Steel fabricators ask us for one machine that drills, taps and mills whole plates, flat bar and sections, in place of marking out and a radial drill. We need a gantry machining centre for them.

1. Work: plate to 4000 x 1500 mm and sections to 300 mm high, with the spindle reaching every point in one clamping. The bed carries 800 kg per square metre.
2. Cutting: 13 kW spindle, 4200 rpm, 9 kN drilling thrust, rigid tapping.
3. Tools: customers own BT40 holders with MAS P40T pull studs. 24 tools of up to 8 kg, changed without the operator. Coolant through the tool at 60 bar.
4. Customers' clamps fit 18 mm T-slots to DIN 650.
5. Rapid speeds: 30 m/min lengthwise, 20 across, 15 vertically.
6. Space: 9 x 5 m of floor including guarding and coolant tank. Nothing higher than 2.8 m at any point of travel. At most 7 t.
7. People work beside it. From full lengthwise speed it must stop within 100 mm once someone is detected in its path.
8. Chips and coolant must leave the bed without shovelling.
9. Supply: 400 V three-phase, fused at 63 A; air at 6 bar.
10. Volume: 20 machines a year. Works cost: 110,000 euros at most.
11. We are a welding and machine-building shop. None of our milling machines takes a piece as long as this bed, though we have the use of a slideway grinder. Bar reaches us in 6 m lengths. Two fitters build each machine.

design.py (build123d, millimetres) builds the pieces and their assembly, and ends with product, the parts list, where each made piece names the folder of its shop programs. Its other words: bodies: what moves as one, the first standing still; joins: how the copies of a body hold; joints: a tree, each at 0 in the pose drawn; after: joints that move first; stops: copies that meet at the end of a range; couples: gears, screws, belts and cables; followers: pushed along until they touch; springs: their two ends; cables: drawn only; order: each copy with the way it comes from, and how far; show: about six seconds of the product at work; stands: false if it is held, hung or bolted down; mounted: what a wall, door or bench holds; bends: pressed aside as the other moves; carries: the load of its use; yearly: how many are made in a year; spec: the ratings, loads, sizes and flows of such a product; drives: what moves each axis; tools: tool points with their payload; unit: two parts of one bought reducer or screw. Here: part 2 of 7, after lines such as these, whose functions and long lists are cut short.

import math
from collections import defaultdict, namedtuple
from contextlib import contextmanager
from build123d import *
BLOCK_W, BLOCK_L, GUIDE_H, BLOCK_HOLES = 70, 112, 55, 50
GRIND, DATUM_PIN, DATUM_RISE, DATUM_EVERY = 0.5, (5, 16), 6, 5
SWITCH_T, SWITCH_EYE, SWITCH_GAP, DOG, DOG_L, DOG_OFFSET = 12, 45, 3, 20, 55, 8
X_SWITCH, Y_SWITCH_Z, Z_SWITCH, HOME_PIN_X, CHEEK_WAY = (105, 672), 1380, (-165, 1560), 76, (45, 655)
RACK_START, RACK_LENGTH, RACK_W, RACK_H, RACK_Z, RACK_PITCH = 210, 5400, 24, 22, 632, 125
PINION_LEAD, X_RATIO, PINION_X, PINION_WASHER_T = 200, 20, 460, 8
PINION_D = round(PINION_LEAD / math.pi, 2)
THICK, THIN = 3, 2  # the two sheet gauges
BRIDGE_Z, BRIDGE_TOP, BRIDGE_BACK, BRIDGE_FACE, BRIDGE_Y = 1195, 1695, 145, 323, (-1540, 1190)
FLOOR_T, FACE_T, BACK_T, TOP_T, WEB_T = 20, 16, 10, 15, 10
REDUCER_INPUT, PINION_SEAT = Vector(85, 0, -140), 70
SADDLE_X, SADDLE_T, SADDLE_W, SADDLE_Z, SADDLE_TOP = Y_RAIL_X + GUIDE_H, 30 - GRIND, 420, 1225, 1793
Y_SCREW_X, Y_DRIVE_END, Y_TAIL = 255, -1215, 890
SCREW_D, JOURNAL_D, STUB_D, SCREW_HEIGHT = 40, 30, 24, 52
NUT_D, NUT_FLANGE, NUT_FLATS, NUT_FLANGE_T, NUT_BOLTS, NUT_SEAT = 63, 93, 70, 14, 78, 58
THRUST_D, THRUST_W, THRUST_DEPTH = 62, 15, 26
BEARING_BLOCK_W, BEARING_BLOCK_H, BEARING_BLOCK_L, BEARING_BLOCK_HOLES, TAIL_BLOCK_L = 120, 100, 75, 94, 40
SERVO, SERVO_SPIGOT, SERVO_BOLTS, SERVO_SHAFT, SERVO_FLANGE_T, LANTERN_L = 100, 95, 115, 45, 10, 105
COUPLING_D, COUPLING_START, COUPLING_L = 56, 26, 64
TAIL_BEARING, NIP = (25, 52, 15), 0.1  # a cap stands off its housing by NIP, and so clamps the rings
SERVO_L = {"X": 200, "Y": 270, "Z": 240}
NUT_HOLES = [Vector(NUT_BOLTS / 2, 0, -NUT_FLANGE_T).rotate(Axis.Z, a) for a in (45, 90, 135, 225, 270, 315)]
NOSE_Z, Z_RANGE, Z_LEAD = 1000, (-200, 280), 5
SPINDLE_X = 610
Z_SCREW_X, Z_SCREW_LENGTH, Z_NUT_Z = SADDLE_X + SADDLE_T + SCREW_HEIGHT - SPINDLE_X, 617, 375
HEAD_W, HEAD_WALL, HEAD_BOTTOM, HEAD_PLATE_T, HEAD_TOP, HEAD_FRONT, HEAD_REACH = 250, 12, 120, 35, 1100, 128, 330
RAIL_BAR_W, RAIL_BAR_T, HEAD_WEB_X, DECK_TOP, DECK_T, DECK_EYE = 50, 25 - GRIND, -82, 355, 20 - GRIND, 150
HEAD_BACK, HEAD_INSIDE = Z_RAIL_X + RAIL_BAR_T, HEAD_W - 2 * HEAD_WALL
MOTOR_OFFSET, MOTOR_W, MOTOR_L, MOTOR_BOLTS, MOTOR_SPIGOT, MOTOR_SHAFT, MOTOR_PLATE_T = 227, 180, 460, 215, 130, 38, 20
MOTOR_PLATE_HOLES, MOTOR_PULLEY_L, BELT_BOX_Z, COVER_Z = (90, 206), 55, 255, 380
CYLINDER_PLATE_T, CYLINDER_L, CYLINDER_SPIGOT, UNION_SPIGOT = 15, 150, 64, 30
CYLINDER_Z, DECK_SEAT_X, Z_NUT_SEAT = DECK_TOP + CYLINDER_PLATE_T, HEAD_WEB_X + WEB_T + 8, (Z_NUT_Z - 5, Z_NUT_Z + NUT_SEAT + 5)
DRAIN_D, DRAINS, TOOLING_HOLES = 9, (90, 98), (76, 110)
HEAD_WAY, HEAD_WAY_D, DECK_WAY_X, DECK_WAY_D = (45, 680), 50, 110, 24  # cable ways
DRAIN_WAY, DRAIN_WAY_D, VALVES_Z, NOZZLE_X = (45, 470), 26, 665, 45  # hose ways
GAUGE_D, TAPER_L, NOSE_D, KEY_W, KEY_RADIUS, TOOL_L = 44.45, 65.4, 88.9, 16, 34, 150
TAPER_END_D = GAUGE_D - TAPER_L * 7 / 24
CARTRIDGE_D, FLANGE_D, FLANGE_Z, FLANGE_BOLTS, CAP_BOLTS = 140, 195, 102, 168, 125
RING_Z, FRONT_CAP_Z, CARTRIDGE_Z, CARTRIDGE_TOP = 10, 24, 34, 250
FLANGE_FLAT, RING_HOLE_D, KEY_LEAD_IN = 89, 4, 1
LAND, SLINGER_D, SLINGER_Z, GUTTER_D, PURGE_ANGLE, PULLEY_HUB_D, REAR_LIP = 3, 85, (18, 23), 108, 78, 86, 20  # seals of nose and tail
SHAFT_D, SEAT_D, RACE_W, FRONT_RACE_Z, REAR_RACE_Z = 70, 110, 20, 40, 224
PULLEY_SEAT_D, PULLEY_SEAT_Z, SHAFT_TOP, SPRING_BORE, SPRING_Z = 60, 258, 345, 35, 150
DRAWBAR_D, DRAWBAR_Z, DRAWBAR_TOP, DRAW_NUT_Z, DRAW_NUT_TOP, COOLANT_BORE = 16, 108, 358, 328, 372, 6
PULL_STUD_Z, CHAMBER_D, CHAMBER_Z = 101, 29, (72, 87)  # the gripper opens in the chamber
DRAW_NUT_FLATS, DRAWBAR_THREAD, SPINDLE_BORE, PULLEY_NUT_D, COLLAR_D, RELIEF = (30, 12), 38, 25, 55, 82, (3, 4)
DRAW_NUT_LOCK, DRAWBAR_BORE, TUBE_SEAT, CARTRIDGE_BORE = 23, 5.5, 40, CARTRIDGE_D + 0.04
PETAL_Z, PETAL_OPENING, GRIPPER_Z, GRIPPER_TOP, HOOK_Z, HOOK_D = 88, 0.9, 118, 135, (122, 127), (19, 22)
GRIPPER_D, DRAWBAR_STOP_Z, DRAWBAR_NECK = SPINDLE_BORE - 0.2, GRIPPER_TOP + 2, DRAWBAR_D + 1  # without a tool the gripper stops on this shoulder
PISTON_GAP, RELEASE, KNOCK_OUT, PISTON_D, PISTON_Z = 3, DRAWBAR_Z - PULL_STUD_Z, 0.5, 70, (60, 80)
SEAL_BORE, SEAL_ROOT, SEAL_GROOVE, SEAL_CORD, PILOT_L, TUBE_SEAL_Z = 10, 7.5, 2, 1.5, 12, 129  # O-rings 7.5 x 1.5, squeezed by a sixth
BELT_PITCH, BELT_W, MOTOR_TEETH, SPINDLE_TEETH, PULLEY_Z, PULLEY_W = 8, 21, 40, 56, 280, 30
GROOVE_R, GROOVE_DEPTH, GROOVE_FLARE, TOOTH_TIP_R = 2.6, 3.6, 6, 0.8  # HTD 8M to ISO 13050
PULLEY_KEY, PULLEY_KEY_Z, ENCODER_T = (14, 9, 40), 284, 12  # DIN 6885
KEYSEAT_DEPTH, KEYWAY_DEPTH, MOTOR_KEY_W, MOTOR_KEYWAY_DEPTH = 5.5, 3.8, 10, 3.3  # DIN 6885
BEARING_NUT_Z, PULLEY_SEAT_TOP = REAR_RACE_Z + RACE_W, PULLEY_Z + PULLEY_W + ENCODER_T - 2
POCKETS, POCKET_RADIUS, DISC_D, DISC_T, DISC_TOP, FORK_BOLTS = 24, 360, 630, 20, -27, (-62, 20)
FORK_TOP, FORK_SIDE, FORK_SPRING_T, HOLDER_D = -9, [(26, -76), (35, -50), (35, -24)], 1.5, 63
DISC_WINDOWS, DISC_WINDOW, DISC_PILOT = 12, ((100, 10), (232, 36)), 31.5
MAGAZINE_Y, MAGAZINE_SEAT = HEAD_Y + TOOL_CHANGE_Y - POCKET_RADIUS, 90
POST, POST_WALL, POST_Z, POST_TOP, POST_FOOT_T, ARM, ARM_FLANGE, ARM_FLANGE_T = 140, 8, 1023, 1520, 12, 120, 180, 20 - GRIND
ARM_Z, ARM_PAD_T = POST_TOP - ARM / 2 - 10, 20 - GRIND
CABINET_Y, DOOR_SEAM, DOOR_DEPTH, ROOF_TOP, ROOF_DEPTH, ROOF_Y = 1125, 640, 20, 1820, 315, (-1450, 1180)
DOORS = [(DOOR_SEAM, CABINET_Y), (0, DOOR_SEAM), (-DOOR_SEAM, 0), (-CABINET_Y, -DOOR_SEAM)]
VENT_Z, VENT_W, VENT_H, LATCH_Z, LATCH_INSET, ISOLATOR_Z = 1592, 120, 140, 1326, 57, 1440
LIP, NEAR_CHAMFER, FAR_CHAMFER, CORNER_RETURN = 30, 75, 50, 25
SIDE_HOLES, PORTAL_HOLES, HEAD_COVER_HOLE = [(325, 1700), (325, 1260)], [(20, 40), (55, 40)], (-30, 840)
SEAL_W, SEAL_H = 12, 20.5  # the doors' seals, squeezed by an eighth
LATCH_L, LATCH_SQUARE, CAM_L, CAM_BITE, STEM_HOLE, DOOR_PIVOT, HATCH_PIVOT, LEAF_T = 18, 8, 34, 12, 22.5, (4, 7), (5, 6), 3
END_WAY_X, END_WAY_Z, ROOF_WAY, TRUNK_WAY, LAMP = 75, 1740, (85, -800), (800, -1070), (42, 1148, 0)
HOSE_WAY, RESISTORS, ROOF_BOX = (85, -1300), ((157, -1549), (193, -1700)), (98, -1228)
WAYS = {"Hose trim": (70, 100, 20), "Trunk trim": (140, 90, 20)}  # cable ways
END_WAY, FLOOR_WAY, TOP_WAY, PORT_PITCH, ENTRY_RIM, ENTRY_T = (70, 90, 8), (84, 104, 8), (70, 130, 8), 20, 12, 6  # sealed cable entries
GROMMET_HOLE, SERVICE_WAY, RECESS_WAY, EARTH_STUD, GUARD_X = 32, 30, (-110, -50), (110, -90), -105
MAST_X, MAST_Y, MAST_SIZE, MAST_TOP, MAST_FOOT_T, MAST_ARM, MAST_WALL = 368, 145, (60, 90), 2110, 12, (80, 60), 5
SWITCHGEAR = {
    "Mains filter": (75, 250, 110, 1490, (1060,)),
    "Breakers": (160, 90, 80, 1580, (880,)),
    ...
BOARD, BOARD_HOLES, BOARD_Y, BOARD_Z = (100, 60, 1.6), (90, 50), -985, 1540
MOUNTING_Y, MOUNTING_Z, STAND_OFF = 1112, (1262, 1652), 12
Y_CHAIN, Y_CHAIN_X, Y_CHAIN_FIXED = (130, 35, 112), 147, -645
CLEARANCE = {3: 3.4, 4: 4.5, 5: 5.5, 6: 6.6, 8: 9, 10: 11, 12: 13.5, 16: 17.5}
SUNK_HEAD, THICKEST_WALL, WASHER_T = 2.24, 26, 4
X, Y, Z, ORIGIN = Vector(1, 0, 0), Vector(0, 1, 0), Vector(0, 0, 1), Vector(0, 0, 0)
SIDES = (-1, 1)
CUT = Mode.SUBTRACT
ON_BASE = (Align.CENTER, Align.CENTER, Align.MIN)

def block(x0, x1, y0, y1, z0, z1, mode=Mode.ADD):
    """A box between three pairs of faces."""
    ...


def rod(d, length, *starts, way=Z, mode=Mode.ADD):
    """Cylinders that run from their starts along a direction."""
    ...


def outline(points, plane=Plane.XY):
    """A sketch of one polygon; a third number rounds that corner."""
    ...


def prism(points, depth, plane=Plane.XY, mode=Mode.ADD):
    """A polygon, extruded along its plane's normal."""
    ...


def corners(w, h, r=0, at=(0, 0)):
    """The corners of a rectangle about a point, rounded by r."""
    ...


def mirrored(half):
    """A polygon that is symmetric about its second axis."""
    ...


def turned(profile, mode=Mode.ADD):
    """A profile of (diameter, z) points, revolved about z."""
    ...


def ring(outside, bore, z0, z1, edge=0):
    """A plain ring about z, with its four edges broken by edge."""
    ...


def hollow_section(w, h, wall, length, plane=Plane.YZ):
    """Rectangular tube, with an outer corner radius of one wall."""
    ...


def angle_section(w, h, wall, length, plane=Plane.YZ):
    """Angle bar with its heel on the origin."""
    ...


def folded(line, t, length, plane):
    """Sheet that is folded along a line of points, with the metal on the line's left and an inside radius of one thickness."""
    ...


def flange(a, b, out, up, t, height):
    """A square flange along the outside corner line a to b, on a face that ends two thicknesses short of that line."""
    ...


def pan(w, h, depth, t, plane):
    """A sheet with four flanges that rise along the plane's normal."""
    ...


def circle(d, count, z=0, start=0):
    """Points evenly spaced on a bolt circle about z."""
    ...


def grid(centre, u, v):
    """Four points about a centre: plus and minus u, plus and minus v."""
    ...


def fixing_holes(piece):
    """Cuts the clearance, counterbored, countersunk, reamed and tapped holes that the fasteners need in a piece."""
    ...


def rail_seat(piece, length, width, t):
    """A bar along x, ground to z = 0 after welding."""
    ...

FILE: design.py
def make_reducer_input():
    """The clamp hub for the servo's shaft."""
    with BuildPart() as part:
        rod(40, REDUCER_INPUT.X - 30.1, REDUCER_INPUT - X * 5, way=-X)
        rod(STUB_D, SERVO_SHAFT + 2, REDUCER_INPUT, way=-X, mode=CUT)
        block(REDUCER_INPUT.X - SERVO_SHAFT, REDUCER_INPUT.X, -0.8, 0.8, REDUCER_INPUT.Z, REDUCER_INPUT.Z + 20, CUT)
    return part.part


def make_pinion():  # drawn to its pitch circle
    with BuildPart() as part:
        ring(PINION_D, 32, 0, RACK_W, 0.8)
        block(-5, 5, 10, 19.3, 0, RACK_W, CUT)
    return part.part


def make_pinion_washer():
    with BuildPart() as part:
        rod(44, PINION_WASHER_T)
        fixing_holes("Pinion washer")
    return part.part


def servo(length):
    """A servo of flange size 100, with the plugs for power and encoder; the shaft points along z."""
    half, flat = SERVO / 2, 20.5
    with BuildPart() as part:
        prism(corners(SERVO, SERVO, 5), SERVO_FLANGE_T, Plane.XY.offset(-SERVO_FLANGE_T))
        rod(SERVO_SPIGOT, 3)
        prism(mirrored([(flat, -half), (half, -flat), (half, flat), (flat, half)]), length - 40, Plane.XY.offset(40 - length))
        rod(72, 40, Z * -length)
        rod(30, 20, (0, half, 65 - length), way=Y)
        rod(20, 34, (0, 30, 18 - length), way=Y)
        rod(30.1, 123, Z * 3, way=-Z, mode=CUT)
        rod(CLEARANCE[8], SERVO_FLANGE_T, *circle(SERVO_BOLTS, 4, -SERVO_FLANGE_T, 45), mode=CUT)
    return part.part


def make_servo():
    return servo(SERVO_L["X"])


def make_y_servo():
    return servo(SERVO_L["Y"])


def make_brake_servo():
    return servo(SERVO_L["Z"])


def make_servo_shaft():
    with BuildPart() as part:
        turned([(0, -119.9), (30, -119.9), (30, 3), (STUB_D, 3), (STUB_D, SERVO_SHAFT - 1), (STUB_D - 2, SERVO_SHAFT), (0, SERVO_SHAFT)])
    return part.part


# ---------------------------------------------------------------- ball screw drives, Y and Z

def race(bore, outside, width, inner):
    """One ring of a rolling bearing."""
    split = bore + 0.32 * (outside - bore)
    with BuildPart() as part:
        ring(*((split, bore) if inner else (outside, split + 0.1)), 0, width, 0.6)
    return part.part


def make_thrust_inner_ring():
    return race(JOURNAL_D, THRUST_D, THRUST_W, True)


def make_thrust_outer_ring():
    return race(JOURNAL_D, THRUST_D, THRUST_W, False)


def make_tail_inner_ring():
    return race(*TAIL_BEARING, True)


def make_tail_outer_ring():
    return race(*TAIL_BEARING, False)


def lock_nut(thread, outside, face, height):
    with BuildPart() as part:
        turned([(thread, 0), (face, 0), (outside, 2.5), (outside, height), (thread, height)])
        with PolarLocations(outside / 2, 4):
            Box(5, 6, 2 * height, mode=CUT)
    return part.part


def make_screw_lock_nut():
    return lock_nut(JOURNAL_D, 45, 39, 16)


def ball_screw(length, tail):
    """Its ball track is not drawn. The origin lies in the bearing block's face."""
    end, stub = -THRUST_DEPTH - length, COUPLING_START - 4
    with BuildPart() as part:
        turned([(0, stub + 30), (STUB_D - 2, stub + 30), (STUB_D, stub + 29), (STUB_D, stub), (JOURNAL_D, stub), (JOURNAL_D, -THRUST_DEPTH),
                (SCREW_D, -THRUST_DEPTH), (SCREW_D, end + 4), (SCREW_D - 8, end), (0, end)])
        if tail:
            rod(TAIL_BEARING[0], TAIL_BEARING[2] - 0.5, Z * end, way=-Z)
            fixing_holes("Y ball screw")
    return part.part


def make_y_ball_screw():
    return ball_screw(Y_TAIL + 5 - Y_DRIVE_END - THRUST_DEPTH, True)


def make_z_ball_screw():
    return ball_screw(Z_SCREW_LENGTH, False)


def make_ball_nut():  # DIN 69051
    with BuildPart() as part:
        turned([(SCREW_D + 0.1, -NUT_FLANGE_T), (NUT_FLANGE, -NUT_FLANGE_T), (NUT_FLANGE, 0), (NUT_D - 0.04, 0), (NUT_D - 0.04, NUT_SEAT), (SCREW_D + 0.1, NUT_SEAT)])
        for s in SIDES:
            block(s * NUT_FLATS / 2, s * NUT_FLANGE, -NUT_FLANGE, NUT_FLANGE, -NUT_FLANGE_T, 0, CUT)
        rod(CLEARANCE[8], NUT_FLANGE_T, *NUT_HOLES, mode=CUT)
    return part.part


def seat_bore(d, top, depth, way=-1, lead=0.5):
    """A bore about z with a lead-in chamfer at its mouth."""
    turned([(0, top), (d + 2 * lead, top), (d, top + way * lead), (d, top + way * depth), (0, top + way * depth)], CUT)


def make_bearing_block():
    with BuildPart() as part:
        block(-SCREW_HEIGHT, BEARING_BLOCK_H - SCREW_HEIGHT, -BEARING_BLOCK_W / 2, BEARING_BLOCK_W / 2, -BEARING_BLOCK_L, -NIP)
        rod(THRUST_D - 10, BEARING_BLOCK_L, way=-Z, mode=CUT)
        seat_bore(THRUST_D, -NIP, THRUST_DEPTH - NIP)
        fixing_holes("Bearing block")
    return part.part


def make_tail_block():
    """Its bearing slides in it as the screw warms."""
    with BuildPart() as part:
        block(-SCREW_HEIGHT, BEARING_BLOCK_H - SCREW_HEIGHT, -BEARING_BLOCK_W / 2, BEARING_BLOCK_W / 2, -TAIL_BLOCK_L, 0)
        seat_bore(TAIL_BEARING[1] + 0.03, 0, TAIL_BLOCK_L)
        fixing_holes("Tail block")
    return part.part


def make_tail_washer():
    with BuildPart() as part:
        ring(TAIL_BEARING[0] + 7, CLEARANCE[10], 0, WASHER_T)
    return part.part


def make_lantern():
    """Clamps the thrust bearings and centres the servo; the side holes reach the coupling's clamp screws."""
    with BuildPart() as part:
        Box(SERVO, SERVO, LANTERN_L, align=ON_BASE)
        rod(THRUST_D - 10, LANTERN_L, mode=CUT)
        rod(COUPLING_D + 12, LANTERN_L - 20, Z * 20, mode=CUT)
        seat_bore(THRUST_D + 0.04, 0, 2 * THRUST_W - THRUST_DEPTH, 1)
        seat_bore(SERVO_SPIGOT + 0.04, LANTERN_L, 4)
        rod(14, SERVO / 2, *[(0, 0, COUPLING_START + z) for z in (10, COUPLING_L - 10)], way=Y, mode=CUT)
        fixing_holes("Lantern")
    return part.part


def make_coupling():
    folds = [(COUPLING_D - 2 - 8 * (k % 2), 20 + 3 * k) for k in range(9)]
    with BuildPart() as part:
        turned([(STUB_D, 0), (COUPLING_D, 0), (COUPLING_D, 20), *folds, (COUPLING_D, COUPLING_L - 20), (COUPLING_D, COUPLING_L), (STUB_D, COUPLING_L)])
        for z in (0, COUPLING_L - 16):
            block(-0.8, 0.8, 0, COUPLING_D, z, z + 16, CUT)
    return part.part


def make_y_nut_bracket():
    with BuildPart() as part:
        block(-45, 45, -52, SADDLE_X - Y_SCREW_X, 0, NUT_SEAT)
        seat_bore(NUT_D, 0, NUT_SEAT, 1)
        fixing_holes("Y nut bracket")
    return part.part


def make_z_nut_bracket():
    with BuildPart() as part:
        block(-42, HEAD_WEB_X + GRIND - Z_SCREW_X, -57, 57, 0, NUT_SEAT)
        seat_bore(NUT_D, 0, NUT_SEAT, 1)
        fixing_holes("Z nut bracket")
    return part.part


def make_saddle():
    with BuildPart() as part:
        block(0, SADDLE_T, -SADDLE_W / 2, SADDLE_W / 2, 0, SADDLE_TOP - SADDLE_Z)
        fixing_holes("Saddle")
    return part.part


def make_saddle_cover():
    """Shields the Z overtravel switch."""
    with BuildPart() as part:
        folded([(0, 0), (170, 0), (170, 60)], THIN, 340, Plane.XY)
        fixing_holes("Saddle cover")
    return part.part


def make_mast_foot():
    with BuildPart() as part:
        block(-MAST_SIZE[0] / 2 - 5, SADDLE_X + SADDLE_T - MAST_X, -MAST_SIZE[1] / 2 - 10, MAST_SIZE[1] / 2 + 10, 0, MAST_FOOT_T)
        fixing_holes("Mast foot")
    return part.part


def make_mast():
    with BuildPart() as part:
        hollow_section(*MAST_SIZE, MAST_WALL, MAST_TOP - SADDLE_TOP - MAST_FOOT_T, Plane.XY)
        fixing_holes("Mast")
    return part.part


def make_mast_arm():
    with BuildPart() as part:
        hollow_section(*MAST_ARM, MAST_WALL, MAST_X + MAST_SIZE[0] / 2 - Y_CHAIN_X + Y_CHAIN[0] / 2)
        fixing_holes("Mast arm")
    return part.part


def make_proximity_switch():
    with BuildPart() as part:
        block(-12, SWITCH_EYE + 13, -14, 14, 0, SWITCH_T)
        rod(10, 12, (-12, 0, 6), way=-X)
        fixing_holes("Proximity switch")
    return part.part


def make_oil_distributor():  # its short pipes to the blocks, nuts and pinions are left out
    with BuildPart() as part:
        block(-40, 40, -12, 12, 0, 16)
        fixing_holes("Oil distributor")
    return part.part


# ---------------------------------------------------------------- head

def make_head_floor():
    with BuildPart() as part:
        block(HEAD_BACK, HEAD_FRONT, -HEAD_W / 2, HEAD_W / 2, 0, HEAD_PLATE_T)
        seat_bore(CARTRIDGE_BORE, 0, HEAD_PLATE_T, 1, 1)
        rod(DRAIN_D, HEAD_PLATE_T, *grid(ORIGIN, X * DRAINS[0], Y * DRAINS[1]), mode=CUT)
        fixing_holes("Head floor")
    return part.part


def make_head_side():
    low = HEAD_BOTTOM + HEAD_PLATE_T
    with BuildPart() as part:
        prism([(HEAD_BACK, low), (HEAD_FRONT, low), (HEAD_REACH, BELT_BOX_Z), (HEAD_REACH, DECK_TOP), (HEAD_FRONT, DECK_TOP), (HEAD_FRONT, HEAD_TOP), (HEAD_BACK, HEAD_TOP)],
              HEAD_WALL, Plane.XZ.offset(-HEAD_WALL / 2))
        rod(HEAD_WAY_D, HEAD_WALL, (HEAD_WAY[0], -HEAD_WALL / 2, HEAD_WAY[1]), way=Y, mode=CUT)
        rod(DRAIN_WAY_D, HEAD_WALL, (DRAIN_WAY[0], -HEAD_WALL / 2, DRAIN_WAY[1]), way=Y, mode=CUT)
        fixing_holes("Head side")
    return part.part


def make_rail_bar():
    return rail_seat("Rail bar", HEAD_TOP - HEAD_BOTTOM, RAIL_BAR_W, RAIL_BAR_T)


def make_head_web():
    """The seat of the nut's bracket is ground in one setting with the rail bars."""
    with BuildPart() as part:
        block(0, WEB_T, -HEAD_INSIDE / 2, HEAD_INSIDE / 2, DECK_TOP + GRIND, HEAD_TOP)
        block(0, GRIND, -HEAD_INSIDE / 2, HEAD_INSIDE / 2, *Z_NUT_SEAT, CUT)
        fixing_holes("Head web")
    return part.part


def make_head_deck():
    """Both pulleys go in through its openings. Its top is ground and its dowel holes are reamed from the spindle's bore, after welding."""
    with BuildPart() as part:
        with BuildSketch():
            with Locations((HEAD_REACH, 0)):
                Rectangle(HEAD_REACH - HEAD_WEB_X + HEAD_WALL, HEAD_INSIDE, align=(Align.MAX, Align.CENTER))
            Circle(DECK_EYE / 2, mode=CUT)
            with Locations((DECK_WAY_X, 0)):
                Circle(DECK_WAY_D / 2, mode=CUT)
            with Locations((MOTOR_OFFSET, 0)):
                SlotOverall(140, 124, mode=CUT)
        extrude(amount=-DECK_T)
        block(HEAD_WEB_X - HEAD_WALL, DECK_SEAT_X, -HEAD_INSIDE / 2, HEAD_INSIDE / 2, 0, GRIND)
        rod(DECK_EYE, GRIND, mode=CUT)
        fixing_holes("Head deck")
    return part.part


def make_grommet():
    with BuildPart() as part:
        turned([(6.2, -12), (DECK_WAY_D - 1, -12), (DECK_WAY_D + 1, -10), (DECK_WAY_D + 1, 0), (DECK_WAY_D + 6, 0), (DECK_WAY_D + 6, 3), (6.2, 3)])
    return part.part


def make_z_trip_dog():
    """Welded to a rail bar; it reaches round the guide blocks to the switch on the saddle."""
    tip, root, y = SWITCH_T + SWITCH_GAP - GUIDE_H, 2, Z_SWITCH[0] + HEAD_W / 2
    with BuildPart() as part:
        prism([(root, 0), (root, y + DOG / 2), (tip, y + DOG / 2), (tip, y - DOG / 2), (root + DOG, y - DOG / 2), (root + DOG, 0)], DOG, Plane.XY.offset(-DOG / 2))
    return part.part


def make_head_back():
    """Shuts the belt's room toward the saddle."""
    with BuildPart() as part:
        block(-WEB_T, 0, -HEAD_INSIDE / 2, HEAD_INSIDE / 2, HEAD_BOTTOM + HEAD_PLATE_T, DECK_TOP - DECK_T / 2)
    return part.part


def make_head_tie():
    with BuildPart() as part:
        Box(50, HEAD_INSIDE, HEAD_WALL, align=ON_BASE)
    return part.part


def make_head_cover():
    """The near side and the front."""
    half = HEAD_W / 2 + THIN
    with BuildPart() as part:
        folded([(HEAD_BACK, -half), (HEAD_FRONT + 5, -half), (HEAD_FRONT + 5, half)], THIN, HEAD_TOP + 5 - COVER_Z, Plane.XY)
        rod(6, THIN, (HEAD_COVER_HOLE[0], -half, HEAD_COVER_HOLE[1] - COVER_Z), way=Y, mode=CUT)
        fixing_holes("Head cover")
    return part.part


def make_head_side_cover():
    with BuildPart() as part:
        block(HEAD_BACK, HEAD_FRONT + 2.5, HEAD_W / 2, HEAD_W / 2 + THIN, 0, HEAD_TOP + 5 - COVER_Z)
        rod(HEAD_WAY_D, HEAD_W, (HEAD_WAY[0], 0, HEAD_WAY[1] - COVER_Z), way=Y, mode=CUT)
        rod(DRAIN_WAY_D, HEAD_W, (DRAIN_WAY[0], 0, DRAIN_WAY[1] - COVER_Z), way=Y, mode=CUT)
        fixing_holes("Head side cover")
    return part.part


def make_belt_guard():
    with BuildPart() as part:
        folded([(HEAD_FRONT + 6, HEAD_BOTTOM + HEAD_PLATE_T - 2), (HEAD_REACH + THIN, BELT_BOX_Z - 5), (HEAD_REACH + THIN, DECK_TOP)], THIN, HEAD_W, Plane.XZ.offset(-HEAD_W / 2))
        fixing_holes("Belt guard")
    return part.part


def make_chain_bracket():
    with BuildPart() as part:
        angle_section(40, 90, 5, 60, Plane.XY)
        fixing_holes("Chain bracket")
    return part.part


def make_motor_plate():
    """Slides on the deck to tension the belt."""
    with BuildPart() as part:
        with BuildSketch():
            with Locations((5, 0)):
                RectangleRounded(MOTOR_W + 14, HEAD_W, 6)
            Circle(MOTOR_SPIGOT / 2 + 0.02, mode=CUT)
            with GridLocations(*MOTOR_PLATE_HOLES, 2, 2):
                SlotOverall(28, 15, mode=CUT)
        extrude(amount=MOTOR_PLATE_T)
        rod(CLEARANCE[8], MOTOR_PLATE_T, *grid(ORIGIN, X * TOOLING_HOLES[0], Y * TOOLING_HOLES[1]), mode=CUT)
        fixing_holes("Motor plate")
    return part.part


def make_washer_m10():
    with BuildPart() as part:
        ring(25, 10.5, 0, WASHER_T)
    return part.part


def make_spindle_motor():
    half, flat = MOTOR_W / 2, MOTOR_W / 2 - 44
    with BuildPart() as part:
        prism(corners(MOTOR_W, MOTOR_W, 6), 18)
        rod(MOTOR_SPIGOT, 5, way=-Z)
        prism(mirrored([(flat, -half), (half, -flat), (half, flat), (flat, half)]), MOTOR_L)
        for s in SIDES:
            with Locations(*[(0, s * half, z) for z in range(50, MOTOR_L - 20, 30)]):
                Box(2 * flat + 20, 8, 4, mode=CUT)
            with Locations(*[(x, s * half, MOTOR_L / 2) for x in (-23, 0, 23)]):
                Box(4, 8, MOTOR_L - 80, mode=CUT)
        ring(130, 40, MOTOR_L - 4, MOTOR_L + 3)
        block(-45, 45, half - 5, half + 45, 260, 380)
        rod(45.1, 205, Z * -5, mode=CUT)
        fixing_holes("Spindle motor")
    return part.part


def make_motor_cover():
    """Keeps chips off the spindle motor's top, round its fan."""
    with BuildPart() as part:
        prism(corners(MOTOR_W, MOTOR_W, 6), THIN)
        rod(132, THIN, mode=CUT)
        fixing_holes("Motor cover")
    return part.part


def make_spindle_motor_shaft():
    end = PULLEY_Z + 0.5 - DECK_TOP - MOTOR_PLATE_T
    shoulder = end + MOTOR_PULLEY_L - 0.5
    with BuildPart() as part:
        turned([(0, end), (MOTOR_SHAFT - 2, end), (MOTOR_SHAFT, end + 1), (MOTOR_SHAFT, shoulder), (45, shoulder), (45, 199.9), (0, 199.9)])
        block(14, MOTOR_SHAFT / 2 + 3, -MOTOR_KEY_W / 2, MOTOR_KEY_W / 2, end + 4, shoulder - 4)
        fixing_holes("Spindle motor shaft")
    return part.part


def pulley_d(teeth):
    """Outside diameter of an HTD 8M pulley."""
    return round(teeth * BELT_PITCH / math.pi - 1.37, 1)


def toothed_rim(teeth):
    """The section of an HTD 8M pulley: round-bottomed grooves with flared flanks, between teeth with round tips."""
    r = pulley_d(teeth) / 2
    centre, flank = X * (r - GROOVE_DEPTH + GROOVE_R), X.rotate(Axis.Z, GROOVE_FLARE)
    root = centre + Z.cross(flank) * GROOVE_R
    mouth = root + flank * GROOVE_DEPTH
    with BuildSketch(mode=Mode.PRIVATE) as groove:
        with BuildLine():
            Polyline(root, mouth, (mouth.X, -mouth.Y), (root.X, -root.Y))
            ThreePointArc((root.X, -root.Y), centre - X * GROOVE_R, root)
        make_face()
    with BuildSketch(mode=Mode.PRIVATE) as rim:
        Circle(r)
        with PolarLocations(0, teeth):
            add(groove.sketch, mode=CUT)
        fillet([v for v in rim.vertices() if math.hypot(v.X, v.Y) > r - 0.01], TOOTH_TIP_R)
    return rim.sketch


def make_motor_pulley():
    with BuildPart() as part:
        extrude(toothed_rim(MOTOR_TEETH), PULLEY_W, dir=Z)
        rod(pulley_d(MOTOR_TEETH) + 13.5, 1.5, Z * PULLEY_W)
        rod(66, MOTOR_PULLEY_L)
        seat_bore(MOTOR_SHAFT + 0.02, MOTOR_PULLEY_L, MOTOR_PULLEY_L)
        block(0, MOTOR_SHAFT / 2 + MOTOR_KEYWAY_DEPTH, -MOTOR_KEY_W / 2, MOTOR_KEY_W / 2, 0, MOTOR_PULLEY_L, CUT)
    return part.part


def make_pulley_flange():
    """Holds the motor's pulley on its shaft, and the belt on the pulley."""
    with BuildPart() as part:
        ring(pulley_d(MOTOR_TEETH) + 13.5, CLEARANCE[12], 0, 5)
    return part.part


def make_spindle_pulley():
    hub = PULLEY_SEAT_Z - PULLEY_Z
    with BuildPart() as part:
        extrude(toothed_rim(SPINDLE_TEETH), PULLEY_W, dir=Z)
        turned([(0, hub), (PULLEY_HUB_D - 2, hub), (PULLEY_HUB_D, hub + 1), (PULLEY_HUB_D, 0), (0, 0)])
        seat_bore(PULLEY_SEAT_D + 0.02, hub, PULLEY_W - hub, 1)
        block(0, PULLEY_SEAT_D / 2 + KEYWAY_DEPTH, -PULLEY_KEY[0] / 2, PULLEY_KEY[0] / 2, hub, PULLEY_W, CUT)
    return part.part


def make_belt():  # drawn without its teeth
    big, small = pulley_d(SPINDLE_TEETH) / 2, pulley_d(MOTOR_TEETH) / 2
    lean = Vector(1, 0).rotate(Axis.Z, math.degrees(math.acos((big - small) / MOTOR_OFFSET)))
    with BuildPart() as part:
        with BuildSketch():
            for extra, mode in ((2.5, Mode.ADD), (0, CUT)):
                a, b = lean * (big + extra), X * MOTOR_OFFSET + lean * (small + extra)
                with BuildLine():
                    Line(a, b)
                    ThreePointArc(b, (MOTOR_OFFSET + small + extra, 0), (b.X, -b.Y))
                    Line((b.X, -b.Y), (a.X, -a.Y))
                    ThreePointArc((a.X, -a.Y), (-big - extra, 0), a)
                make_face(mode=mode)
        extrude(amount=BELT_W, dir=Z)
    return part.part

# ---------------------------------------------------------------- spindle

def make_spindle_shaft():
    """Nose to MAS 403 BT40, with a groove that throws coolant off. Threads M70 x 2 and M55 x 2 for the lock nuts."""
    nut, top, (under, wide) = BEARING_NUT_Z - 1, PULLEY_SEAT_TOP, RELIEF
    with BuildPart() as part:
        turned([(GAUGE_D, 0), (NOSE_D - 2, 0), (NOSE_D, 1), (NOSE_D, CARTRIDGE_Z), (COLLAR_D, CARTRIDGE_Z), (COLLAR_D, FRONT_RACE_Z), (SHAFT_D, FRONT_RACE_Z),
                (SHAFT_D, nut - wide), (SHAFT_D - under, nut - wide), (SHAFT_D - under, nut), (SHAFT_D, nut), (SHAFT_D, PULLEY_SEAT_Z - 1), (SHAFT_D - 2, PULLEY_SEAT_Z),
                (PULLEY_SEAT_D, PULLEY_SEAT_Z), (PULLEY_SEAT_D, top - 1), (PULLEY_SEAT_D - 2, top), (PULLEY_NUT_D - under, top), (PULLEY_NUT_D - under, top + wide),
                (PULLEY_NUT_D, top + wide), (PULLEY_NUT_D, SHAFT_TOP - under / 2), (PULLEY_NUT_D - under, SHAFT_TOP),
                (SPRING_BORE, SHAFT_TOP), (SPRING_BORE, SPRING_Z), (DRAWBAR_NECK, SPRING_Z), (DRAWBAR_NECK, DRAWBAR_STOP_Z), (SPINDLE_BORE, DRAWBAR_STOP_Z),
                (SPINDLE_BORE, CHAMBER_Z[1]), (CHAMBER_D, CHAMBER_Z[1]), (CHAMBER_D, CHAMBER_Z[0]), (SPINDLE_BORE, CHAMBER_Z[0]), (SPINDLE_BORE, (GAUGE_D - SPINDLE_BORE) * 24 / 7)])
        turned(corners(NOSE_D - SLINGER_D, SLINGER_Z[1] - SLINGER_Z[0], at=((NOSE_D + SLINGER_D) / 2, sum(SLINGER_Z) / 2)), CUT)
        block(-KEY_W / 2, KEY_W / 2, -NOSE_D / 2, NOSE_D / 2, 0, KEY_W / 2, CUT)
        with BuildSketch(Plane.YZ.offset(PULLEY_SEAT_D / 2 - KEYSEAT_DEPTH)):
            with Locations((0, PULLEY_KEY_Z)):
                SlotOverall(PULLEY_KEY[2], PULLEY_KEY[0], rotation=90)
        extrude(amount=10, mode=CUT)
        fixing_holes("Spindle shaft")
    return part.part


def make_drive_key():
    with BuildPart() as part:
        Box(KEY_W, 18, KEY_W)
        chamfer(part.edges().filter_by(Axis.Y).group_by(Axis.Z)[0], KEY_LEAD_IN)
        fixing_holes("Drive key")
    return part.part


def make_pulley_key():
    with BuildPart() as part:
        with BuildSketch(Plane.YZ):
            SlotOverall(PULLEY_KEY[2], PULLEY_KEY[0], rotation=90)
        extrude(amount=PULLEY_KEY[1])
    return part.part


def make_cartridge():
    shoulder = FRONT_RACE_Z + 3 * RACE_W
    with BuildPart() as part:
        turned([(SEAT_D + 1, CARTRIDGE_Z), (CARTRIDGE_D - 1, CARTRIDGE_Z), (CARTRIDGE_D, CARTRIDGE_Z + 0.5), (CARTRIDGE_D, FLANGE_Z), (FLANGE_D - 2, FLANGE_Z), (FLANGE_D, FLANGE_Z + 1),
                (FLANGE_D, HEAD_BOTTOM), (CARTRIDGE_D, HEAD_BOTTOM), (CARTRIDGE_D, HEAD_BOTTOM + HEAD_PLATE_T), (CARTRIDGE_D - 1, HEAD_BOTTOM + HEAD_PLATE_T + 2), (CARTRIDGE_D - 1, CARTRIDGE_TOP),
                (SEAT_D + 1, CARTRIDGE_TOP), (SEAT_D, CARTRIDGE_TOP - 0.5), (SEAT_D, REAR_RACE_Z), (SEAT_D - 10, REAR_RACE_Z), (SEAT_D - 10, shoulder), (SEAT_D, shoulder), (SEAT_D, CARTRIDGE_Z + 0.5)])
        for s in SIDES:
            block(s * FLANGE_FLAT, s * FLANGE_D, -FLANGE_D, FLANGE_D, FLANGE_Z, HEAD_BOTTOM, CUT)
        fixing_holes("Cartridge")
    return part.part


def make_front_cap():
    """Clamps the outer rings of the front bearings. Purge air fills its chamber, and leaves along the nose."""
    height, spigot = CARTRIDGE_Z - FRONT_CAP_Z, FRONT_RACE_Z - FRONT_CAP_Z
    with BuildPart() as part:
        turned([(NOSE_D + 0.6, 0), (CARTRIDGE_D - 1, 0), (CARTRIDGE_D, 0.5), (CARTRIDGE_D, height - NIP), (SEAT_D - 0.04, height - NIP), (SEAT_D - 0.04, spigot - 0.5), (SEAT_D - 1, spigot),
                (SEAT_D - 12, spigot), (SEAT_D - 12, LAND), (NOSE_D + 0.6, LAND)])
        fixing_holes("Front cap")
    return part.part


def make_front_ring():
    """Its gutter catches what the nose's groove throws off, and four holes drain it."""
    height = FRONT_CAP_Z - RING_Z
    with BuildPart() as part:
        turned([(NOSE_D + 0.6, 0), (CARTRIDGE_D - 2, 0), (CARTRIDGE_D, 1), (CARTRIDGE_D, height - 0.5), (CARTRIDGE_D - 1, height), (GUTTER_D, height), (GUTTER_D, 7), (NOSE_D + 0.6, 7)])
        rod(RING_HOLE_D, 7, *circle(GUTTER_D - 6, 4, 0, 22.5), mode=CUT)
        fixing_holes("Front ring")
    return part.part


def make_rear_cap():
    """Its lip rises round the pulley's hub, under the rim, which throws off what drips from above."""
    spigot, lip = REAR_RACE_Z + RACE_W - CARTRIDGE_TOP, PULLEY_HUB_D + 0.8
    with BuildPart() as part:
        turned([(96, spigot), (SEAT_D - 1, spigot), (SEAT_D - 0.04, spigot + 0.5), (SEAT_D - 0.04, NIP), (CARTRIDGE_D - 2, NIP), (CARTRIDGE_D - 2, 7), (CARTRIDGE_D - 4, 8),
                (104, 8), (104, REAR_LIP), (lip, REAR_LIP), (lip, 9), (96, 9)])
        fixing_holes("Rear cap")
    return part.part


def make_purge_fitting():
    with BuildPart() as part:
        turned([(2.5, -4), (5, -4), (5, 0), (9, 0), (9, 16), (2.5, 16)])
    return part.part


def make_flood_nozzle():
    """For taps and mills without a bore; the origin is on the side of the head's floor."""
    with BuildPart() as part:
        block(-22, 22, 0, 20, -12, 12)
        rod(10, 90, (0, 10, 0), way=-Z)
        with Locations((0, 10, -90)):
            Sphere(9)
        rod(8, 35, (0, 10, -90), way=Vector(-NOZZLE_X, -HEAD_W / 2, -TOOL_L))
        fixing_holes("Flood nozzle")
    return part.part


def make_coolant_valves():
    with BuildPart() as part:
        block(-60, 60, -20, 20, 0, 25)
        rod(28, 35, *[(s * 20, 0, 25) for s in SIDES])
        fixing_holes("Coolant valves")
    return part.part


def make_bearing_spacer():
    with BuildPart() as part:
        ring(COLLAR_D, SHAFT_D + 0.2, 0, REAR_RACE_Z - FRONT_RACE_Z - 3 * RACE_W, 0.5)
    return part.part


def make_spindle_inner_ring():
    return race(SHAFT_D, SEAT_D, RACE_W, True)


def make_spindle_outer_ring():
    return race(SHAFT_D, SEAT_D, RACE_W, False)


def make_bearing_lock_nut():
    return lock_nut(SHAFT_D, 92, 82, 12)


def make_pulley_lock_nut():
    return lock_nut(PULLEY_NUT_D, 75, 67, 11)


def make_encoder_wheel():
    with BuildPart() as part:
        ring(90, PULLEY_SEAT_D + 0.02, 0, ENCODER_T, 0.5)
    return part.part


def make_encoder_head():
    with BuildPart() as part:
        block(45.3, 72, -12, 12, PULLEY_Z + PULLEY_W + 2 - DECK_TOP, 0)
        fixing_holes("Encoder head")
    return part.part


def make_drawbar():
    """Hollow for the coolant. M16 x 1.5 at both ends, and reamed there for the O-rings of the gripper's tube and the union's rotor."""
    length = DRAWBAR_TOP - DRAWBAR_Z
    with BuildPart() as part:
        turned([(SEAL_BORE + 1.6, 0), (DRAWBAR_D - 2, 0), (DRAWBAR_D, 1), (DRAWBAR_D, length - 1), (DRAWBAR_D - 2, length), (SEAL_BORE + 1.6, length),
                (SEAL_BORE, length - 1.4), (SEAL_BORE, length - PILOT_L - 2), (DRAWBAR_BORE, length - PILOT_L - 2), (DRAWBAR_BORE, TUBE_SEAT), (SEAL_BORE, TUBE_SEAT), (SEAL_BORE, 1.4)])
    return part.part


def make_drawbar_nut():
    """Preloads the disc springs, and a set screw locks it; the release piston pushes on its top."""
    length = DRAW_NUT_TOP - DRAW_NUT_Z
    with BuildPart() as part:
        ring(SPRING_BORE - 0.4, DRAWBAR_D, 0, length, 0.5)
        for s in SIDES:
            block(-SPRING_BORE, SPRING_BORE, s * DRAW_NUT_FLATS[0] / 2, s * SPRING_BORE, length - DRAW_NUT_FLATS[1], length, CUT)
        fixing_holes("Drawbar nut")
    return part.part


def make_disc_springs():
    pairs, length = 20, DRAW_NUT_Z - SPRING_Z
    with BuildPart() as part:
        turned([(16.3, 0), *[(34 - 3 * (k % 2), length * k / (2 * pairs)) for k in range(2 * pairs + 1)], (16.3, length)])
    return part.part


def make_gripper():
    """The sleeve that screws on the drawbar; the petals hang in its groove."""
    (low, high), (neck, collar) = HOOK_Z, HOOK_D
    with BuildPart() as part:
        turned([(DRAWBAR_D, GRIPPER_Z), (collar, GRIPPER_Z), (collar, low), (neck, low), (neck, high), (GRIPPER_D, high), (GRIPPER_D, GRIPPER_TOP), (DRAWBAR_D, GRIPPER_TOP)])
    return part.part


def make_gripper_petal():  # drawn shut; in the chamber its own spring tilts it open about its hook
    (low, high), (neck, collar), inside = HOOK_Z, HOOK_D, DRAWBAR_D + 0.2
    section = [(15.2, PETAL_Z), (GRIPPER_D, PETAL_Z), (GRIPPER_D, 92), (20, 98), (20, GRIPPER_Z - 8), (GRIPPER_D - 1, GRIPPER_Z - 4), (GRIPPER_D, low), (GRIPPER_D, high - 0.2),
               (neck + 0.4, high - 0.2), (neck + 0.4, low), (collar + 0.2, low), (collar + 0.2, GRIPPER_Z - 0.5), (inside, GRIPPER_Z - 0.5), (inside, 93.4), (13.8, 93.4), (13.8, 91)]
    with BuildPart() as part:
        revolve(outline([(d / 2, z) for d, z in section], Plane.XZ.rotated((0, 0, -42))), Axis.Z, 84)
    return part.part


def seal_groove(z):
    """An O-ring's groove round a pilot."""
    turned(corners(SEAL_BORE - SEAL_ROOT, SEAL_GROOVE, at=((SEAL_BORE + SEAL_ROOT) / 2, z)), CUT)


def make_o_ring():
    with BuildPart() as part:
        Torus((SEAL_ROOT + SEAL_CORD) / 2, SEAL_CORD / 2)
    return part.part


def make_gripper_tube():
    """The coolant presses it on the pull stud's seal; it gives way in the drawbar's bore as that comes down."""
    with BuildPart() as part:
        ring(SEAL_BORE - 0.04, 4, PULL_STUD_Z, GRIPPER_TOP)
        seal_groove(TUBE_SEAL_Z)
    return part.part


def make_tool():
    with BuildPart() as part:
        turned([(4, -TOOL_L), (22, 4 - TOOL_L), (22, -75), (46, -72), (50, -68), (50, -27), (63, -27), (63, -21.6), (53, -18.7), (53, -14.5), (63, -11.6), (63, -2),
                (GAUGE_D, -2), (GAUGE_D, 0), (TAPER_END_D, TAPER_L), (23, TAPER_L), (23, 71), (10, 75), (10, 91), (13, 93.4), (15, 93.4), (15, 98), (12, PULL_STUD_Z), (4, PULL_STUD_Z)])
        for s in SIDES:
            block(-8.05, 8.05, s * 22.6, s * 40, -23, -1, CUT)
    return part.part


def make_cylinder_plate():
    """Dowelled to the deck, it centres the cylinder and carries the encoder's head."""
    with BuildPart() as part:
        prism(corners(140, 210, 10, (15, 0)), CYLINDER_PLATE_T)
        rod(CYLINDER_SPIGOT, CYLINDER_PLATE_T, mode=CUT)
        fixing_holes("Cylinder plate")
    return part.part


def make_release_cylinder():
    """Of its stroke, 3 reach the drawbar's nut, 7 open the gripper and 0.5 knock the tool out."""
    stroke = PISTON_GAP + RELEASE + KNOCK_OUT
    with BuildPart() as part:
        prism(corners(110, 110, 8), 12)
        rod(CYLINDER_SPIGOT - 0.04, 5, way=-Z)
        rod(96, CYLINDER_L)
        rod(20, 15, (0, 45, 110), way=Y)
        rod(DRAWBAR_D + 2, CYLINDER_L, mode=CUT)
        rod(SPRING_BORE + 5.1, PISTON_Z[0] + 5, Z * -5, mode=CUT)
        rod(PISTON_D + 0.1, PISTON_Z[1] - PISTON_Z[0] + stroke, Z * (PISTON_Z[0] - stroke), mode=CUT)
        seat_bore(UNION_SPIGOT, CYLINDER_L, 5)
        fixing_holes("Release cylinder")
    return part.part


def make_release_piston():
    face, low, high = DRAW_NUT_TOP + PISTON_GAP - CYLINDER_Z, *PISTON_Z
    with BuildPart() as part:
        turned([(DRAWBAR_D + 2, face), (SPRING_BORE + 5, face), (SPRING_BORE + 5, low), (PISTON_D, low), (PISTON_D, high), (DRAWBAR_D + 2, high)])
    return part.part


def make_rotary_union():
    """The port in its side drains what leaks past its face seal."""
    spigot, rise = UNION_SPIGOT - 0.04, 40.1 + DRAWBAR_STOP_Z - GRIPPER_TOP
    with BuildPart() as part:
        turned([(DRAWBAR_D + 0.1, -4), (spigot, -4), (spigot, 0), (76, 0), (76, 6), (46, 6), (46, 70), (22, 70), (22, 85), (COOLANT_BORE, 85), (COOLANT_BORE, rise), (DRAWBAR_D + 0.1, rise)])
        rod(10, 15, (20, 0, 18), way=X)
        fixing_holes("Rotary union")
    return part.part


def make_union_rotor():
    """Its pilot centres and seals it in the drawbar; a key through the union's inlet tightens it."""
    end = DRAWBAR_TOP - CYLINDER_Z - CYLINDER_L
    with BuildPart() as part:
        ring(DRAWBAR_D, 4.5, end, 40)
        ring(SEAL_BORE - 0.04, 4.5, end - PILOT_L, end)
        seal_groove(end - PILOT_L / 2)
        socket(5, 40, 8)
    return part.part


def make_booster():
    with BuildPart() as part:
        block(-50, 50, -170, 170, 0, 6)
        for y in (-140, 120):
            block(-48, 48, y, y + 20, 6, 102)
        rod(86, 240, (0, -120, 54), way=Y)
        rod(40, 35, (0, 140, 54), way=Y)
        fixing_holes("Booster")
    return part.part


# ---------------------------------------------------------------- magazine

def disc_window():
    """One window of the disc, along +x: the four points where its flanks meet its round ends."""
    (x0, r0), (x1, r1) = DISC_WINDOW
    lean = Vector(1, 0).rotate(Axis.Z, math.degrees(math.acos((r0 - r1) / (x1 - x0))))
    a, b = X * x0 + lean * r0, X * x1 + lean * r1
    return [(a.X, a.Y), (b.X, b.Y), (b.X, -b.Y), (a.X, -a.Y)]


def make_magazine_disc():
    with BuildPart() as part:
        with BuildSketch(mode=Mode.PRIVATE) as window:
            Polygon(*disc_window()[::-1], align=None)
            for x, r in DISC_WINDOW:
                with Locations((x, 0)):
                    Circle(r)
        with BuildSketch():
            Circle(DISC_D / 2)
            Circle(DISC_PILOT / 2, mode=CUT)
            with PolarLocations(0, DISC_WINDOWS):
                add(window.sketch, mode=CUT)
        extrude(amount=-DISC_T)
        fixing_holes("Magazine disc")
    return part.part


def make_fork():
    """The origin is on the holder's axis and gauge line. Its rib lies in the holder's groove, and its key in a drive slot."""
    rib = (-18.6, -14.6)
    with BuildPart() as part:
        prism([(x, y) for y, x in mirrored([*FORK_SIDE, (33.5, -24), (HOLDER_D / 2, -10)])], FORK_TOP - DISC_TOP, Plane.XY.offset(DISC_TOP))
        block(-30, 8, -30, 30, *rib)
        for d, z0, z1 in ((HOLDER_D, DISC_TOP, rib[0]), (54, *rib), (HOLDER_D, rib[1], FORK_TOP)):
            rod(d, z1 - z0, Z * z0, mode=CUT)
        block(0, 8, -27, 27, *rib, CUT)
        block(-35, -23.2, 0.1 - KEY_W / 2, KEY_W / 2 - 0.1, -22, FORK_TOP)
        rod(8.5, 1.5, (-50, 0, FORK_TOP))
        fixing_holes("Fork")
    return part.part


def make_fork_spring():
    """Comes riveted round the fork's back; its two leaves close 0.6 behind the holder's flange."""
    side, t = FORK_SIDE[-1][0], FORK_SPRING_T
    inner = [*FORK_SIDE, (HOLDER_D / 2 - 0.6, 6.1), (side + 2, 24)]
    outer = [(inner[0][0] + t, inner[0][1] - t), *[(y + t, x) for y, x in inner[1:]]]
    with BuildPart() as part:
        prism([(x, y) for y, x in mirrored([*inner, *outer[::-1]])], FORK_TOP - DISC_TOP, Plane.XY.offset(DISC_TOP))
        for s in SIDES:
            rod(7, 2 * t, *[(x, s * side, (FORK_TOP + DISC_TOP) / 2) for x in (-43, -31)], way=Y * s)
    return part.part


def make_magazine_drive():
    with BuildPart() as part:
        turned([(63.1, -8), (122, -8), (122, 0), (MAGAZINE_SEAT - 0.04, 0), (MAGAZINE_SEAT - 0.04, 64), (0, 64), (0, 20.1), (63.1, 20.1)])
        prism(corners(60, 60, 8), 115, Plane.XY.offset(64))
        fixing_holes("Magazine drive")
    return part.part


def make_magazine_drive_flange():
    face = NOSE_Z + DISC_TOP - POST_Z + POST_FOOT_T
    with BuildPart() as part:
        turned([(0, face - 6), (DISC_PILOT - 0.04, face - 6), (DISC_PILOT - 0.04, face), (63, face), (63, 20), (0, 20)])
        fixing_holes("Magazine drive flange")
    return part.part


def make_post_foot():
    with BuildPart() as part:
        prism(corners(POST, POST, POST_WALL), POST_FOOT_T)
        rod(MAGAZINE_SEAT, POST_FOOT_T, mode=CUT)
        fixing_holes("Post foot")
    return part.part


def make_magazine_post():
    with BuildPart() as part:
        hollow_section(POST, POST, POST_WALL, POST_TOP - POST_Z, Plane.XY)
        fixing_holes("Magazine post")
    return part.part


def make_magazine_arm():
    with BuildPart() as part:
        hollow_section(ARM, ARM, POST_WALL, SPINDLE_X - POST / 2 - BRIDGE_FACE - ARM_PAD_T - ARM_FLANGE_T)
    return part.part


def make_arm_flange():
    with BuildPart() as part:
        prism(corners(ARM_FLANGE, ARM_FLANGE + 30, 8), ARM_FLANGE_T, Plane.YZ)
        fixing_holes("Arm flange")
    return part.part


# ---------------------------------------------------------------- cabinet

def make_cabinet_frame():
    """One opening for each door, with a ledge in both lower corners that the latches' cams turn down behind."""
    top, ledge = ROOF_TOP - THIN - BRIDGE_Z, LATCH_Z - CAM_L + CAM_BITE - BRIDGE_Z
    with BuildPart() as part:
        block(0, THICK, -CABINET_Y, CABINET_Y, 0, top - 2 * THICK)
        flange((0, -CABINET_Y, top), (0, CABINET_Y, top), Z, X, THICK, LIP)
        for y0, y1 in DOORS:
            side, sill = (y1 - y0) / 2 - 20, (y1 - y0) / 2 - LATCH_INSET - 15
            prism(mirrored([(sill, 45), (sill, ledge), (side, ledge), (side, top - 35)]), THICK, Plane.YZ.shift_origin((0, (y0 + y1) / 2, 0)), CUT)
        fixing_holes("Cabinet frame")
    return part.part


def make_cabinet_end():
    depth, height = BRIDGE_BACK - 2 * THICK, ROOF_TOP - THIN - THICK - BRIDGE_Z - FLOOR_T
    with BuildPart() as part:
        prism([(0, 0), (depth, 0), (depth, height), (5, height), (0, height - 5)], THICK, Plane.XZ.offset(-THICK / 2))
        prism(corners(*END_WAY, (END_WAY_X - THICK, END_WAY_Z - BRIDGE_Z - FLOOR_T)), THICK, Plane.XZ.offset(-THICK / 2), CUT)
        fixing_holes("Cabinet end")
    return part.part


def make_cabinet_back():
    """Closes the gap between the box beam and the roof."""
    with BuildPart() as part:
        folded([(105, 0), (0, 0), (0, BRIDGE_TOP - 40 - ROOF_TOP + THIN)], THICK, 2 * CABINET_Y, Plane.XZ.offset(-CABINET_Y))
        fixing_holes("Cabinet back")
    return part.part


def make_mounting_plate():
    """Stands off the beam, so that the fans' air takes the drives' heat before the beam does."""
    with BuildPart() as part:
        block(0, THICK, -MOUNTING_Y, MOUNTING_Y, *MOUNTING_Z)
        fixing_holes("Mounting plate")
    return part.part


def door(piece, width, isolator=False):
    """A folded pan; the origin is in the middle of its top edge, on the frame's face."""
    height = ROOF_TOP - BRIDGE_Z - 2
    with BuildPart() as part:
        pan(width - 4, height, DOOR_DEPTH, THIN, Plane((-DOOR_DEPTH, 0, -height / 2), x_dir=Y, z_dir=X))
        rod(104, THIN, (-DOOR_DEPTH, 0, VENT_Z - ROOF_TOP), way=X, mode=CUT)
        rod(STEM_HOLE, THIN, *[(-DOOR_DEPTH, s * (width / 2 - LATCH_INSET), LATCH_Z - ROOF_TOP) for s in SIDES], way=X, mode=CUT)
        if isolator:
            rod(46, THIN, (-DOOR_DEPTH, 0, ISOLATOR_Z - ROOF_TOP), way=X, mode=CUT)
        fixing_holes(piece)
    return part.part


def make_wide_door():
    return door("Wide door", DOOR_SEAM)


def make_narrow_door():
    return door("Narrow door", CABINET_Y - DOOR_SEAM)


def make_isolator_door():
    return door("Isolator door", CABINET_Y - DOOR_SEAM, True)


def door_seal(width):
    """A hollow strip in a door's pan, just inside its flanges; it bears on the cabinet's frame."""
    w, h = width - 10, ROOF_TOP - BRIDGE_Z - 16
    with BuildPart() as part:
        for inset, mode in ((0, Mode.ADD), (2 * SEAL_W, CUT)):
            prism(corners(w - inset, h - inset, 20 - inset / 2, (0, -10 - h / 2)), SEAL_H, Plane.YZ.offset(THIN - DOOR_DEPTH), mode)
    return part.part


def make_wide_door_seal():
    return door_seal(DOOR_SEAM)


def make_narrow_door_seal():
    return door_seal(CABINET_Y - DOOR_SEAM)


def hinge_half(piece, length, r, floor, reach, stop=None):
    """A leaf with its knuckle about y. The fixed half has the pin, and ribs at x = stop that the other leaf meets at 90 degrees."""
    half, side = length / 2, -1 if stop is None else 1
    knuckles = [(0.1 - half / 2, half / 2 - 0.1)] if stop is None else [(-half, -half / 2), (half / 2, half)]
    with BuildPart() as part:
        block(side * (r + 1.5), side * reach, -half, half, floor, floor + LEAF_T)
        for y0, y1 in knuckles:
            block(0, side * reach, y0, y1, floor, floor + LEAF_T)
            rod(2 * r, y1 - y0, Y * y0, way=Y)
        if stop is None:
            rod(r + 0.05, length, Y * -half, way=Y, mode=CUT)
        else:
            rod(r, length, Y * -half, way=Y)
            for s in SIDES:
                block(stop, stop + 3, s * half / 2, s * (half / 2 + 5 + half / 10), 0, r + 5)
        fixing_holes(piece)
    return part.part


def make_door_hinge():
    return hinge_half("Door hinge", 400, 6, -DOOR_PIVOT[1], 24, LEAF_T - DOOR_PIVOT[1])


def make_door_hinge_leaf():
    return hinge_half("Door hinge leaf", 400, 6, -DOOR_PIVOT[1], 21)


def make_latch_housing():
    with BuildPart() as part:
        turned([(12.1, 0.1 - LATCH_L), (22, 0.1 - LATCH_L), (22, 0), (28, 0), (28, 3), (24, 7), (15.1, 7), (15.1, 2), (12.1, 2)])
        prism([(-1.5, -1.5), (10.5, -1.5), (10.5, 3), (3, 10.5), (-1.5, 10.5)], 3, Plane.XY.offset(2), CUT)
        prism([(0, 0), (10.5, 0), (10.5, 3), (8, 8), (3, 10.5), (0, 10.5)], 3, Plane.XY.offset(2), CUT)
    return part.part


def make_latch_insert():
    with BuildPart() as part:
        turned([(0, -LATCH_L), (12, -LATCH_L), (12, 2.05), (15, 2.05), (15, 7), (0, 7)])
        block(0, 9.5, -1.5, 1.5, 2.05, 4.9)
        prism(corners(LATCH_SQUARE, LATCH_SQUARE), 2.5, Plane.XY.offset(-LATCH_L - 2.5))
        block(-6, 6, -1, 1, 5, 7, CUT)
        fixing_holes("Latch insert")
    return part.part


def latch_cam(grip):
    """A cranked tongue that bears grip below the latch's head."""
    low, high = sorted((-LATCH_L, -grip))
    with BuildPart() as part:
        block(-8, 20, -8, 8, -LATCH_L - 3, -LATCH_L)
        block(17, 20, -8, 8, low - 3, high)
        prism([(17, -8), (CAM_L, -8, 6), (CAM_L, 8, 6), (17, 8)], 3, Plane.XY.offset(-grip - 3))
        prism(corners(LATCH_SQUARE + 0.1, LATCH_SQUARE + 0.1), 3, Plane.XY.offset(-LATCH_L - 3), CUT)
    return part.part


def make_door_cam():
    return latch_cam(DOOR_DEPTH + THICK + 0.1)


def make_window_cam():
    return latch_cam(2 * THICK + 0.1)


def make_earth_stud():
    with BuildPart() as part:
        turned([(0, 0), (5, 0), (5, 9.4), (3.8, 10), (0, 10)])
    return part.part


def edge_trim(w, h, r):
    """A lining for a cable way in sheet, with a collar on one face."""
    with BuildPart() as part:
        prism(corners(w + 8, h + 8, r + 4), 1.5)
        prism(corners(w, h, r), THICK + 1, Plane.XY.offset(-THICK - 1))
        prism(corners(w - 3, h - 3, r - 1.5), THICK + 2.5, Plane.XY.offset(-THICK - 1), CUT)
    return part.part


def make_hose_trim():
    return edge_trim(*WAYS["Hose trim"])


def make_trunk_trim():
    return edge_trim(*WAYS["Trunk trim"])


def entry_plate(piece, way):
    """Seals a cable way of the cabinet; each cable pierces a membrane of its own."""
    with BuildPart() as part:
        prism(corners(way[0] + 2 * ENTRY_RIM, way[1] + 2 * ENTRY_RIM, 6), ENTRY_T)
        fixing_holes(piece)
    return part.part


def make_near_end_entry():
    return entry_plate("Near end entry", END_WAY)


def make_far_end_entry():
    return entry_plate("Far end entry", END_WAY)


def make_near_floor_entry():
    return entry_plate("Near floor entry", FLOOR_WAY)


def make_far_floor_entry():
    return entry_plate("Far floor entry", FLOOR_WAY)


def make_roof_entry():
    return entry_plate("Roof entry", TOP_WAY)


def make_panel_grommet():
    d = GROMMET_HOLE
    with BuildPart() as part:
        turned([(d - 4, -THICK - 3), (d - 1, -THICK - 3), (d + 1.5, -THICK - 0.5), (d + 1.5, -THICK), (d, -THICK), (d, 0), (d + 6, 0), (d + 6, 2), (d - 4, 2)])
    return part.part


def make_filter_fan():
    with BuildPart() as part:
        prism(corners(VENT_W, VENT_H, 3), 5)
        rod(102, 22, way=-Z)
        with Locations(*[(0, y, 5) for y in range(-48, 49, 12)]):
            Box(VENT_W - 24, 6, 6, mode=CUT)
        fixing_holes("Filter fan")
    return part.part


def make_isolator():
    with BuildPart() as part:
        prism(corners(66, 66, 5), 5)
        rod(50, 18)
        block(-7, 7, -32, 32, 18, 38)
        rod(44, 30, way=-Z)
        fixing_holes("Isolator")
    return part.part


def switchgear(piece):
    """A cabinet unit with a mounting lug above and below, a front panel and its terminal strips."""
    w, h, depth = SWITCHGEAR[piece][:3]
    with BuildPart() as part:
        block(-w / 2, w / 2, -h / 2 - 16, h / 2 + 16, 0, 3)
        block(-w / 2, w / 2, -h / 2, h / 2, 0, depth - 14)
        block(5 - w / 2, w / 2 - 5, -h / 4, h / 4, 0, depth)
        for s in SIDES:
            block(8 - w / 2, w / 2 - 8, s * (h / 2 - 16), s * (h / 2 - 4), 0, depth - 5)
        fixing_holes(piece)
    return part.part


def make_mains_filter():
    return switchgear("Mains filter")


def make_breakers():
    return switchgear("Breakers")


def make_branch_breakers():
    return switchgear("Branch breakers")


def make_fuse_module():
    return switchgear("Fuse module")


def make_contactor():
    return switchgear("Contactor")


def make_motor_starters():
    return switchgear("Motor starters")


def make_earth_bar():
    return switchgear("Earth bar")


def make_power_supply():
    return switchgear("Power supply")


def make_spindle_drive():
    return switchgear("Spindle drive")


def make_servo_drive():
    return switchgear("Servo drive")


def make_safety_controller():
    return switchgear("Safety controller")


def make_control_pc():
    return switchgear("Control PC")


def make_interface_board():
    """Switches the two coolant valves, the release valve and the lamp from the PC's outputs; no safety function rests on it."""
    with BuildPart() as part:
        with BuildSketch():
            Rectangle(*BOARD[:2])
            with GridLocations(*BOARD_HOLES, 2, 2):
                Circle(1.6, mode=CUT)
        extrude(amount=BOARD[2])
    return part.part


def hexagon_spacer(d, flats, length, stud):
    with BuildPart() as part:
        with BuildSketch():
            RegularPolygon(flats / 2, 6, major_radius=False)
        extrude(amount=length)
        rod(d, stud, way=-Z)
        rod(d, length - 2, Z * 2, mode=CUT)
    return part.part


def make_board_spacer():
    return hexagon_spacer(3, 5.5, 10, 6)


def make_plate_spacer():
    return hexagon_spacer(6, 10, STAND_OFF, 8)


# ---------------------------------------------------------------- roof

def make_roof():
    near, far = ROOF_Y
    with BuildPart() as part:
        prism([(LIP, near), (ROOF_DEPTH - 2 * THIN, near), (ROOF_DEPTH - 2 * THIN, far), (20, far), (0, far - 20), (0, -CABINET_Y), (LIP, -CABINET_Y)], THIN, Plane.XY.offset(-THIN))
        flange((ROOF_DEPTH, near, 0), (ROOF_DEPTH, far, 0), X, -Z, THIN, 18)
        prism(corners(*TOP_WAY, ROOF_WAY), THIN, Plane.XY.offset(-THIN), CUT)
        prism(corners(*WAYS["Hose trim"], HOSE_WAY), THIN, Plane.XY.offset(-THIN), CUT)
        rod(STEM_HOLE, THIN, LAMP, way=-Z, mode=CUT)
        fixing_holes("Roof")
    return part.part
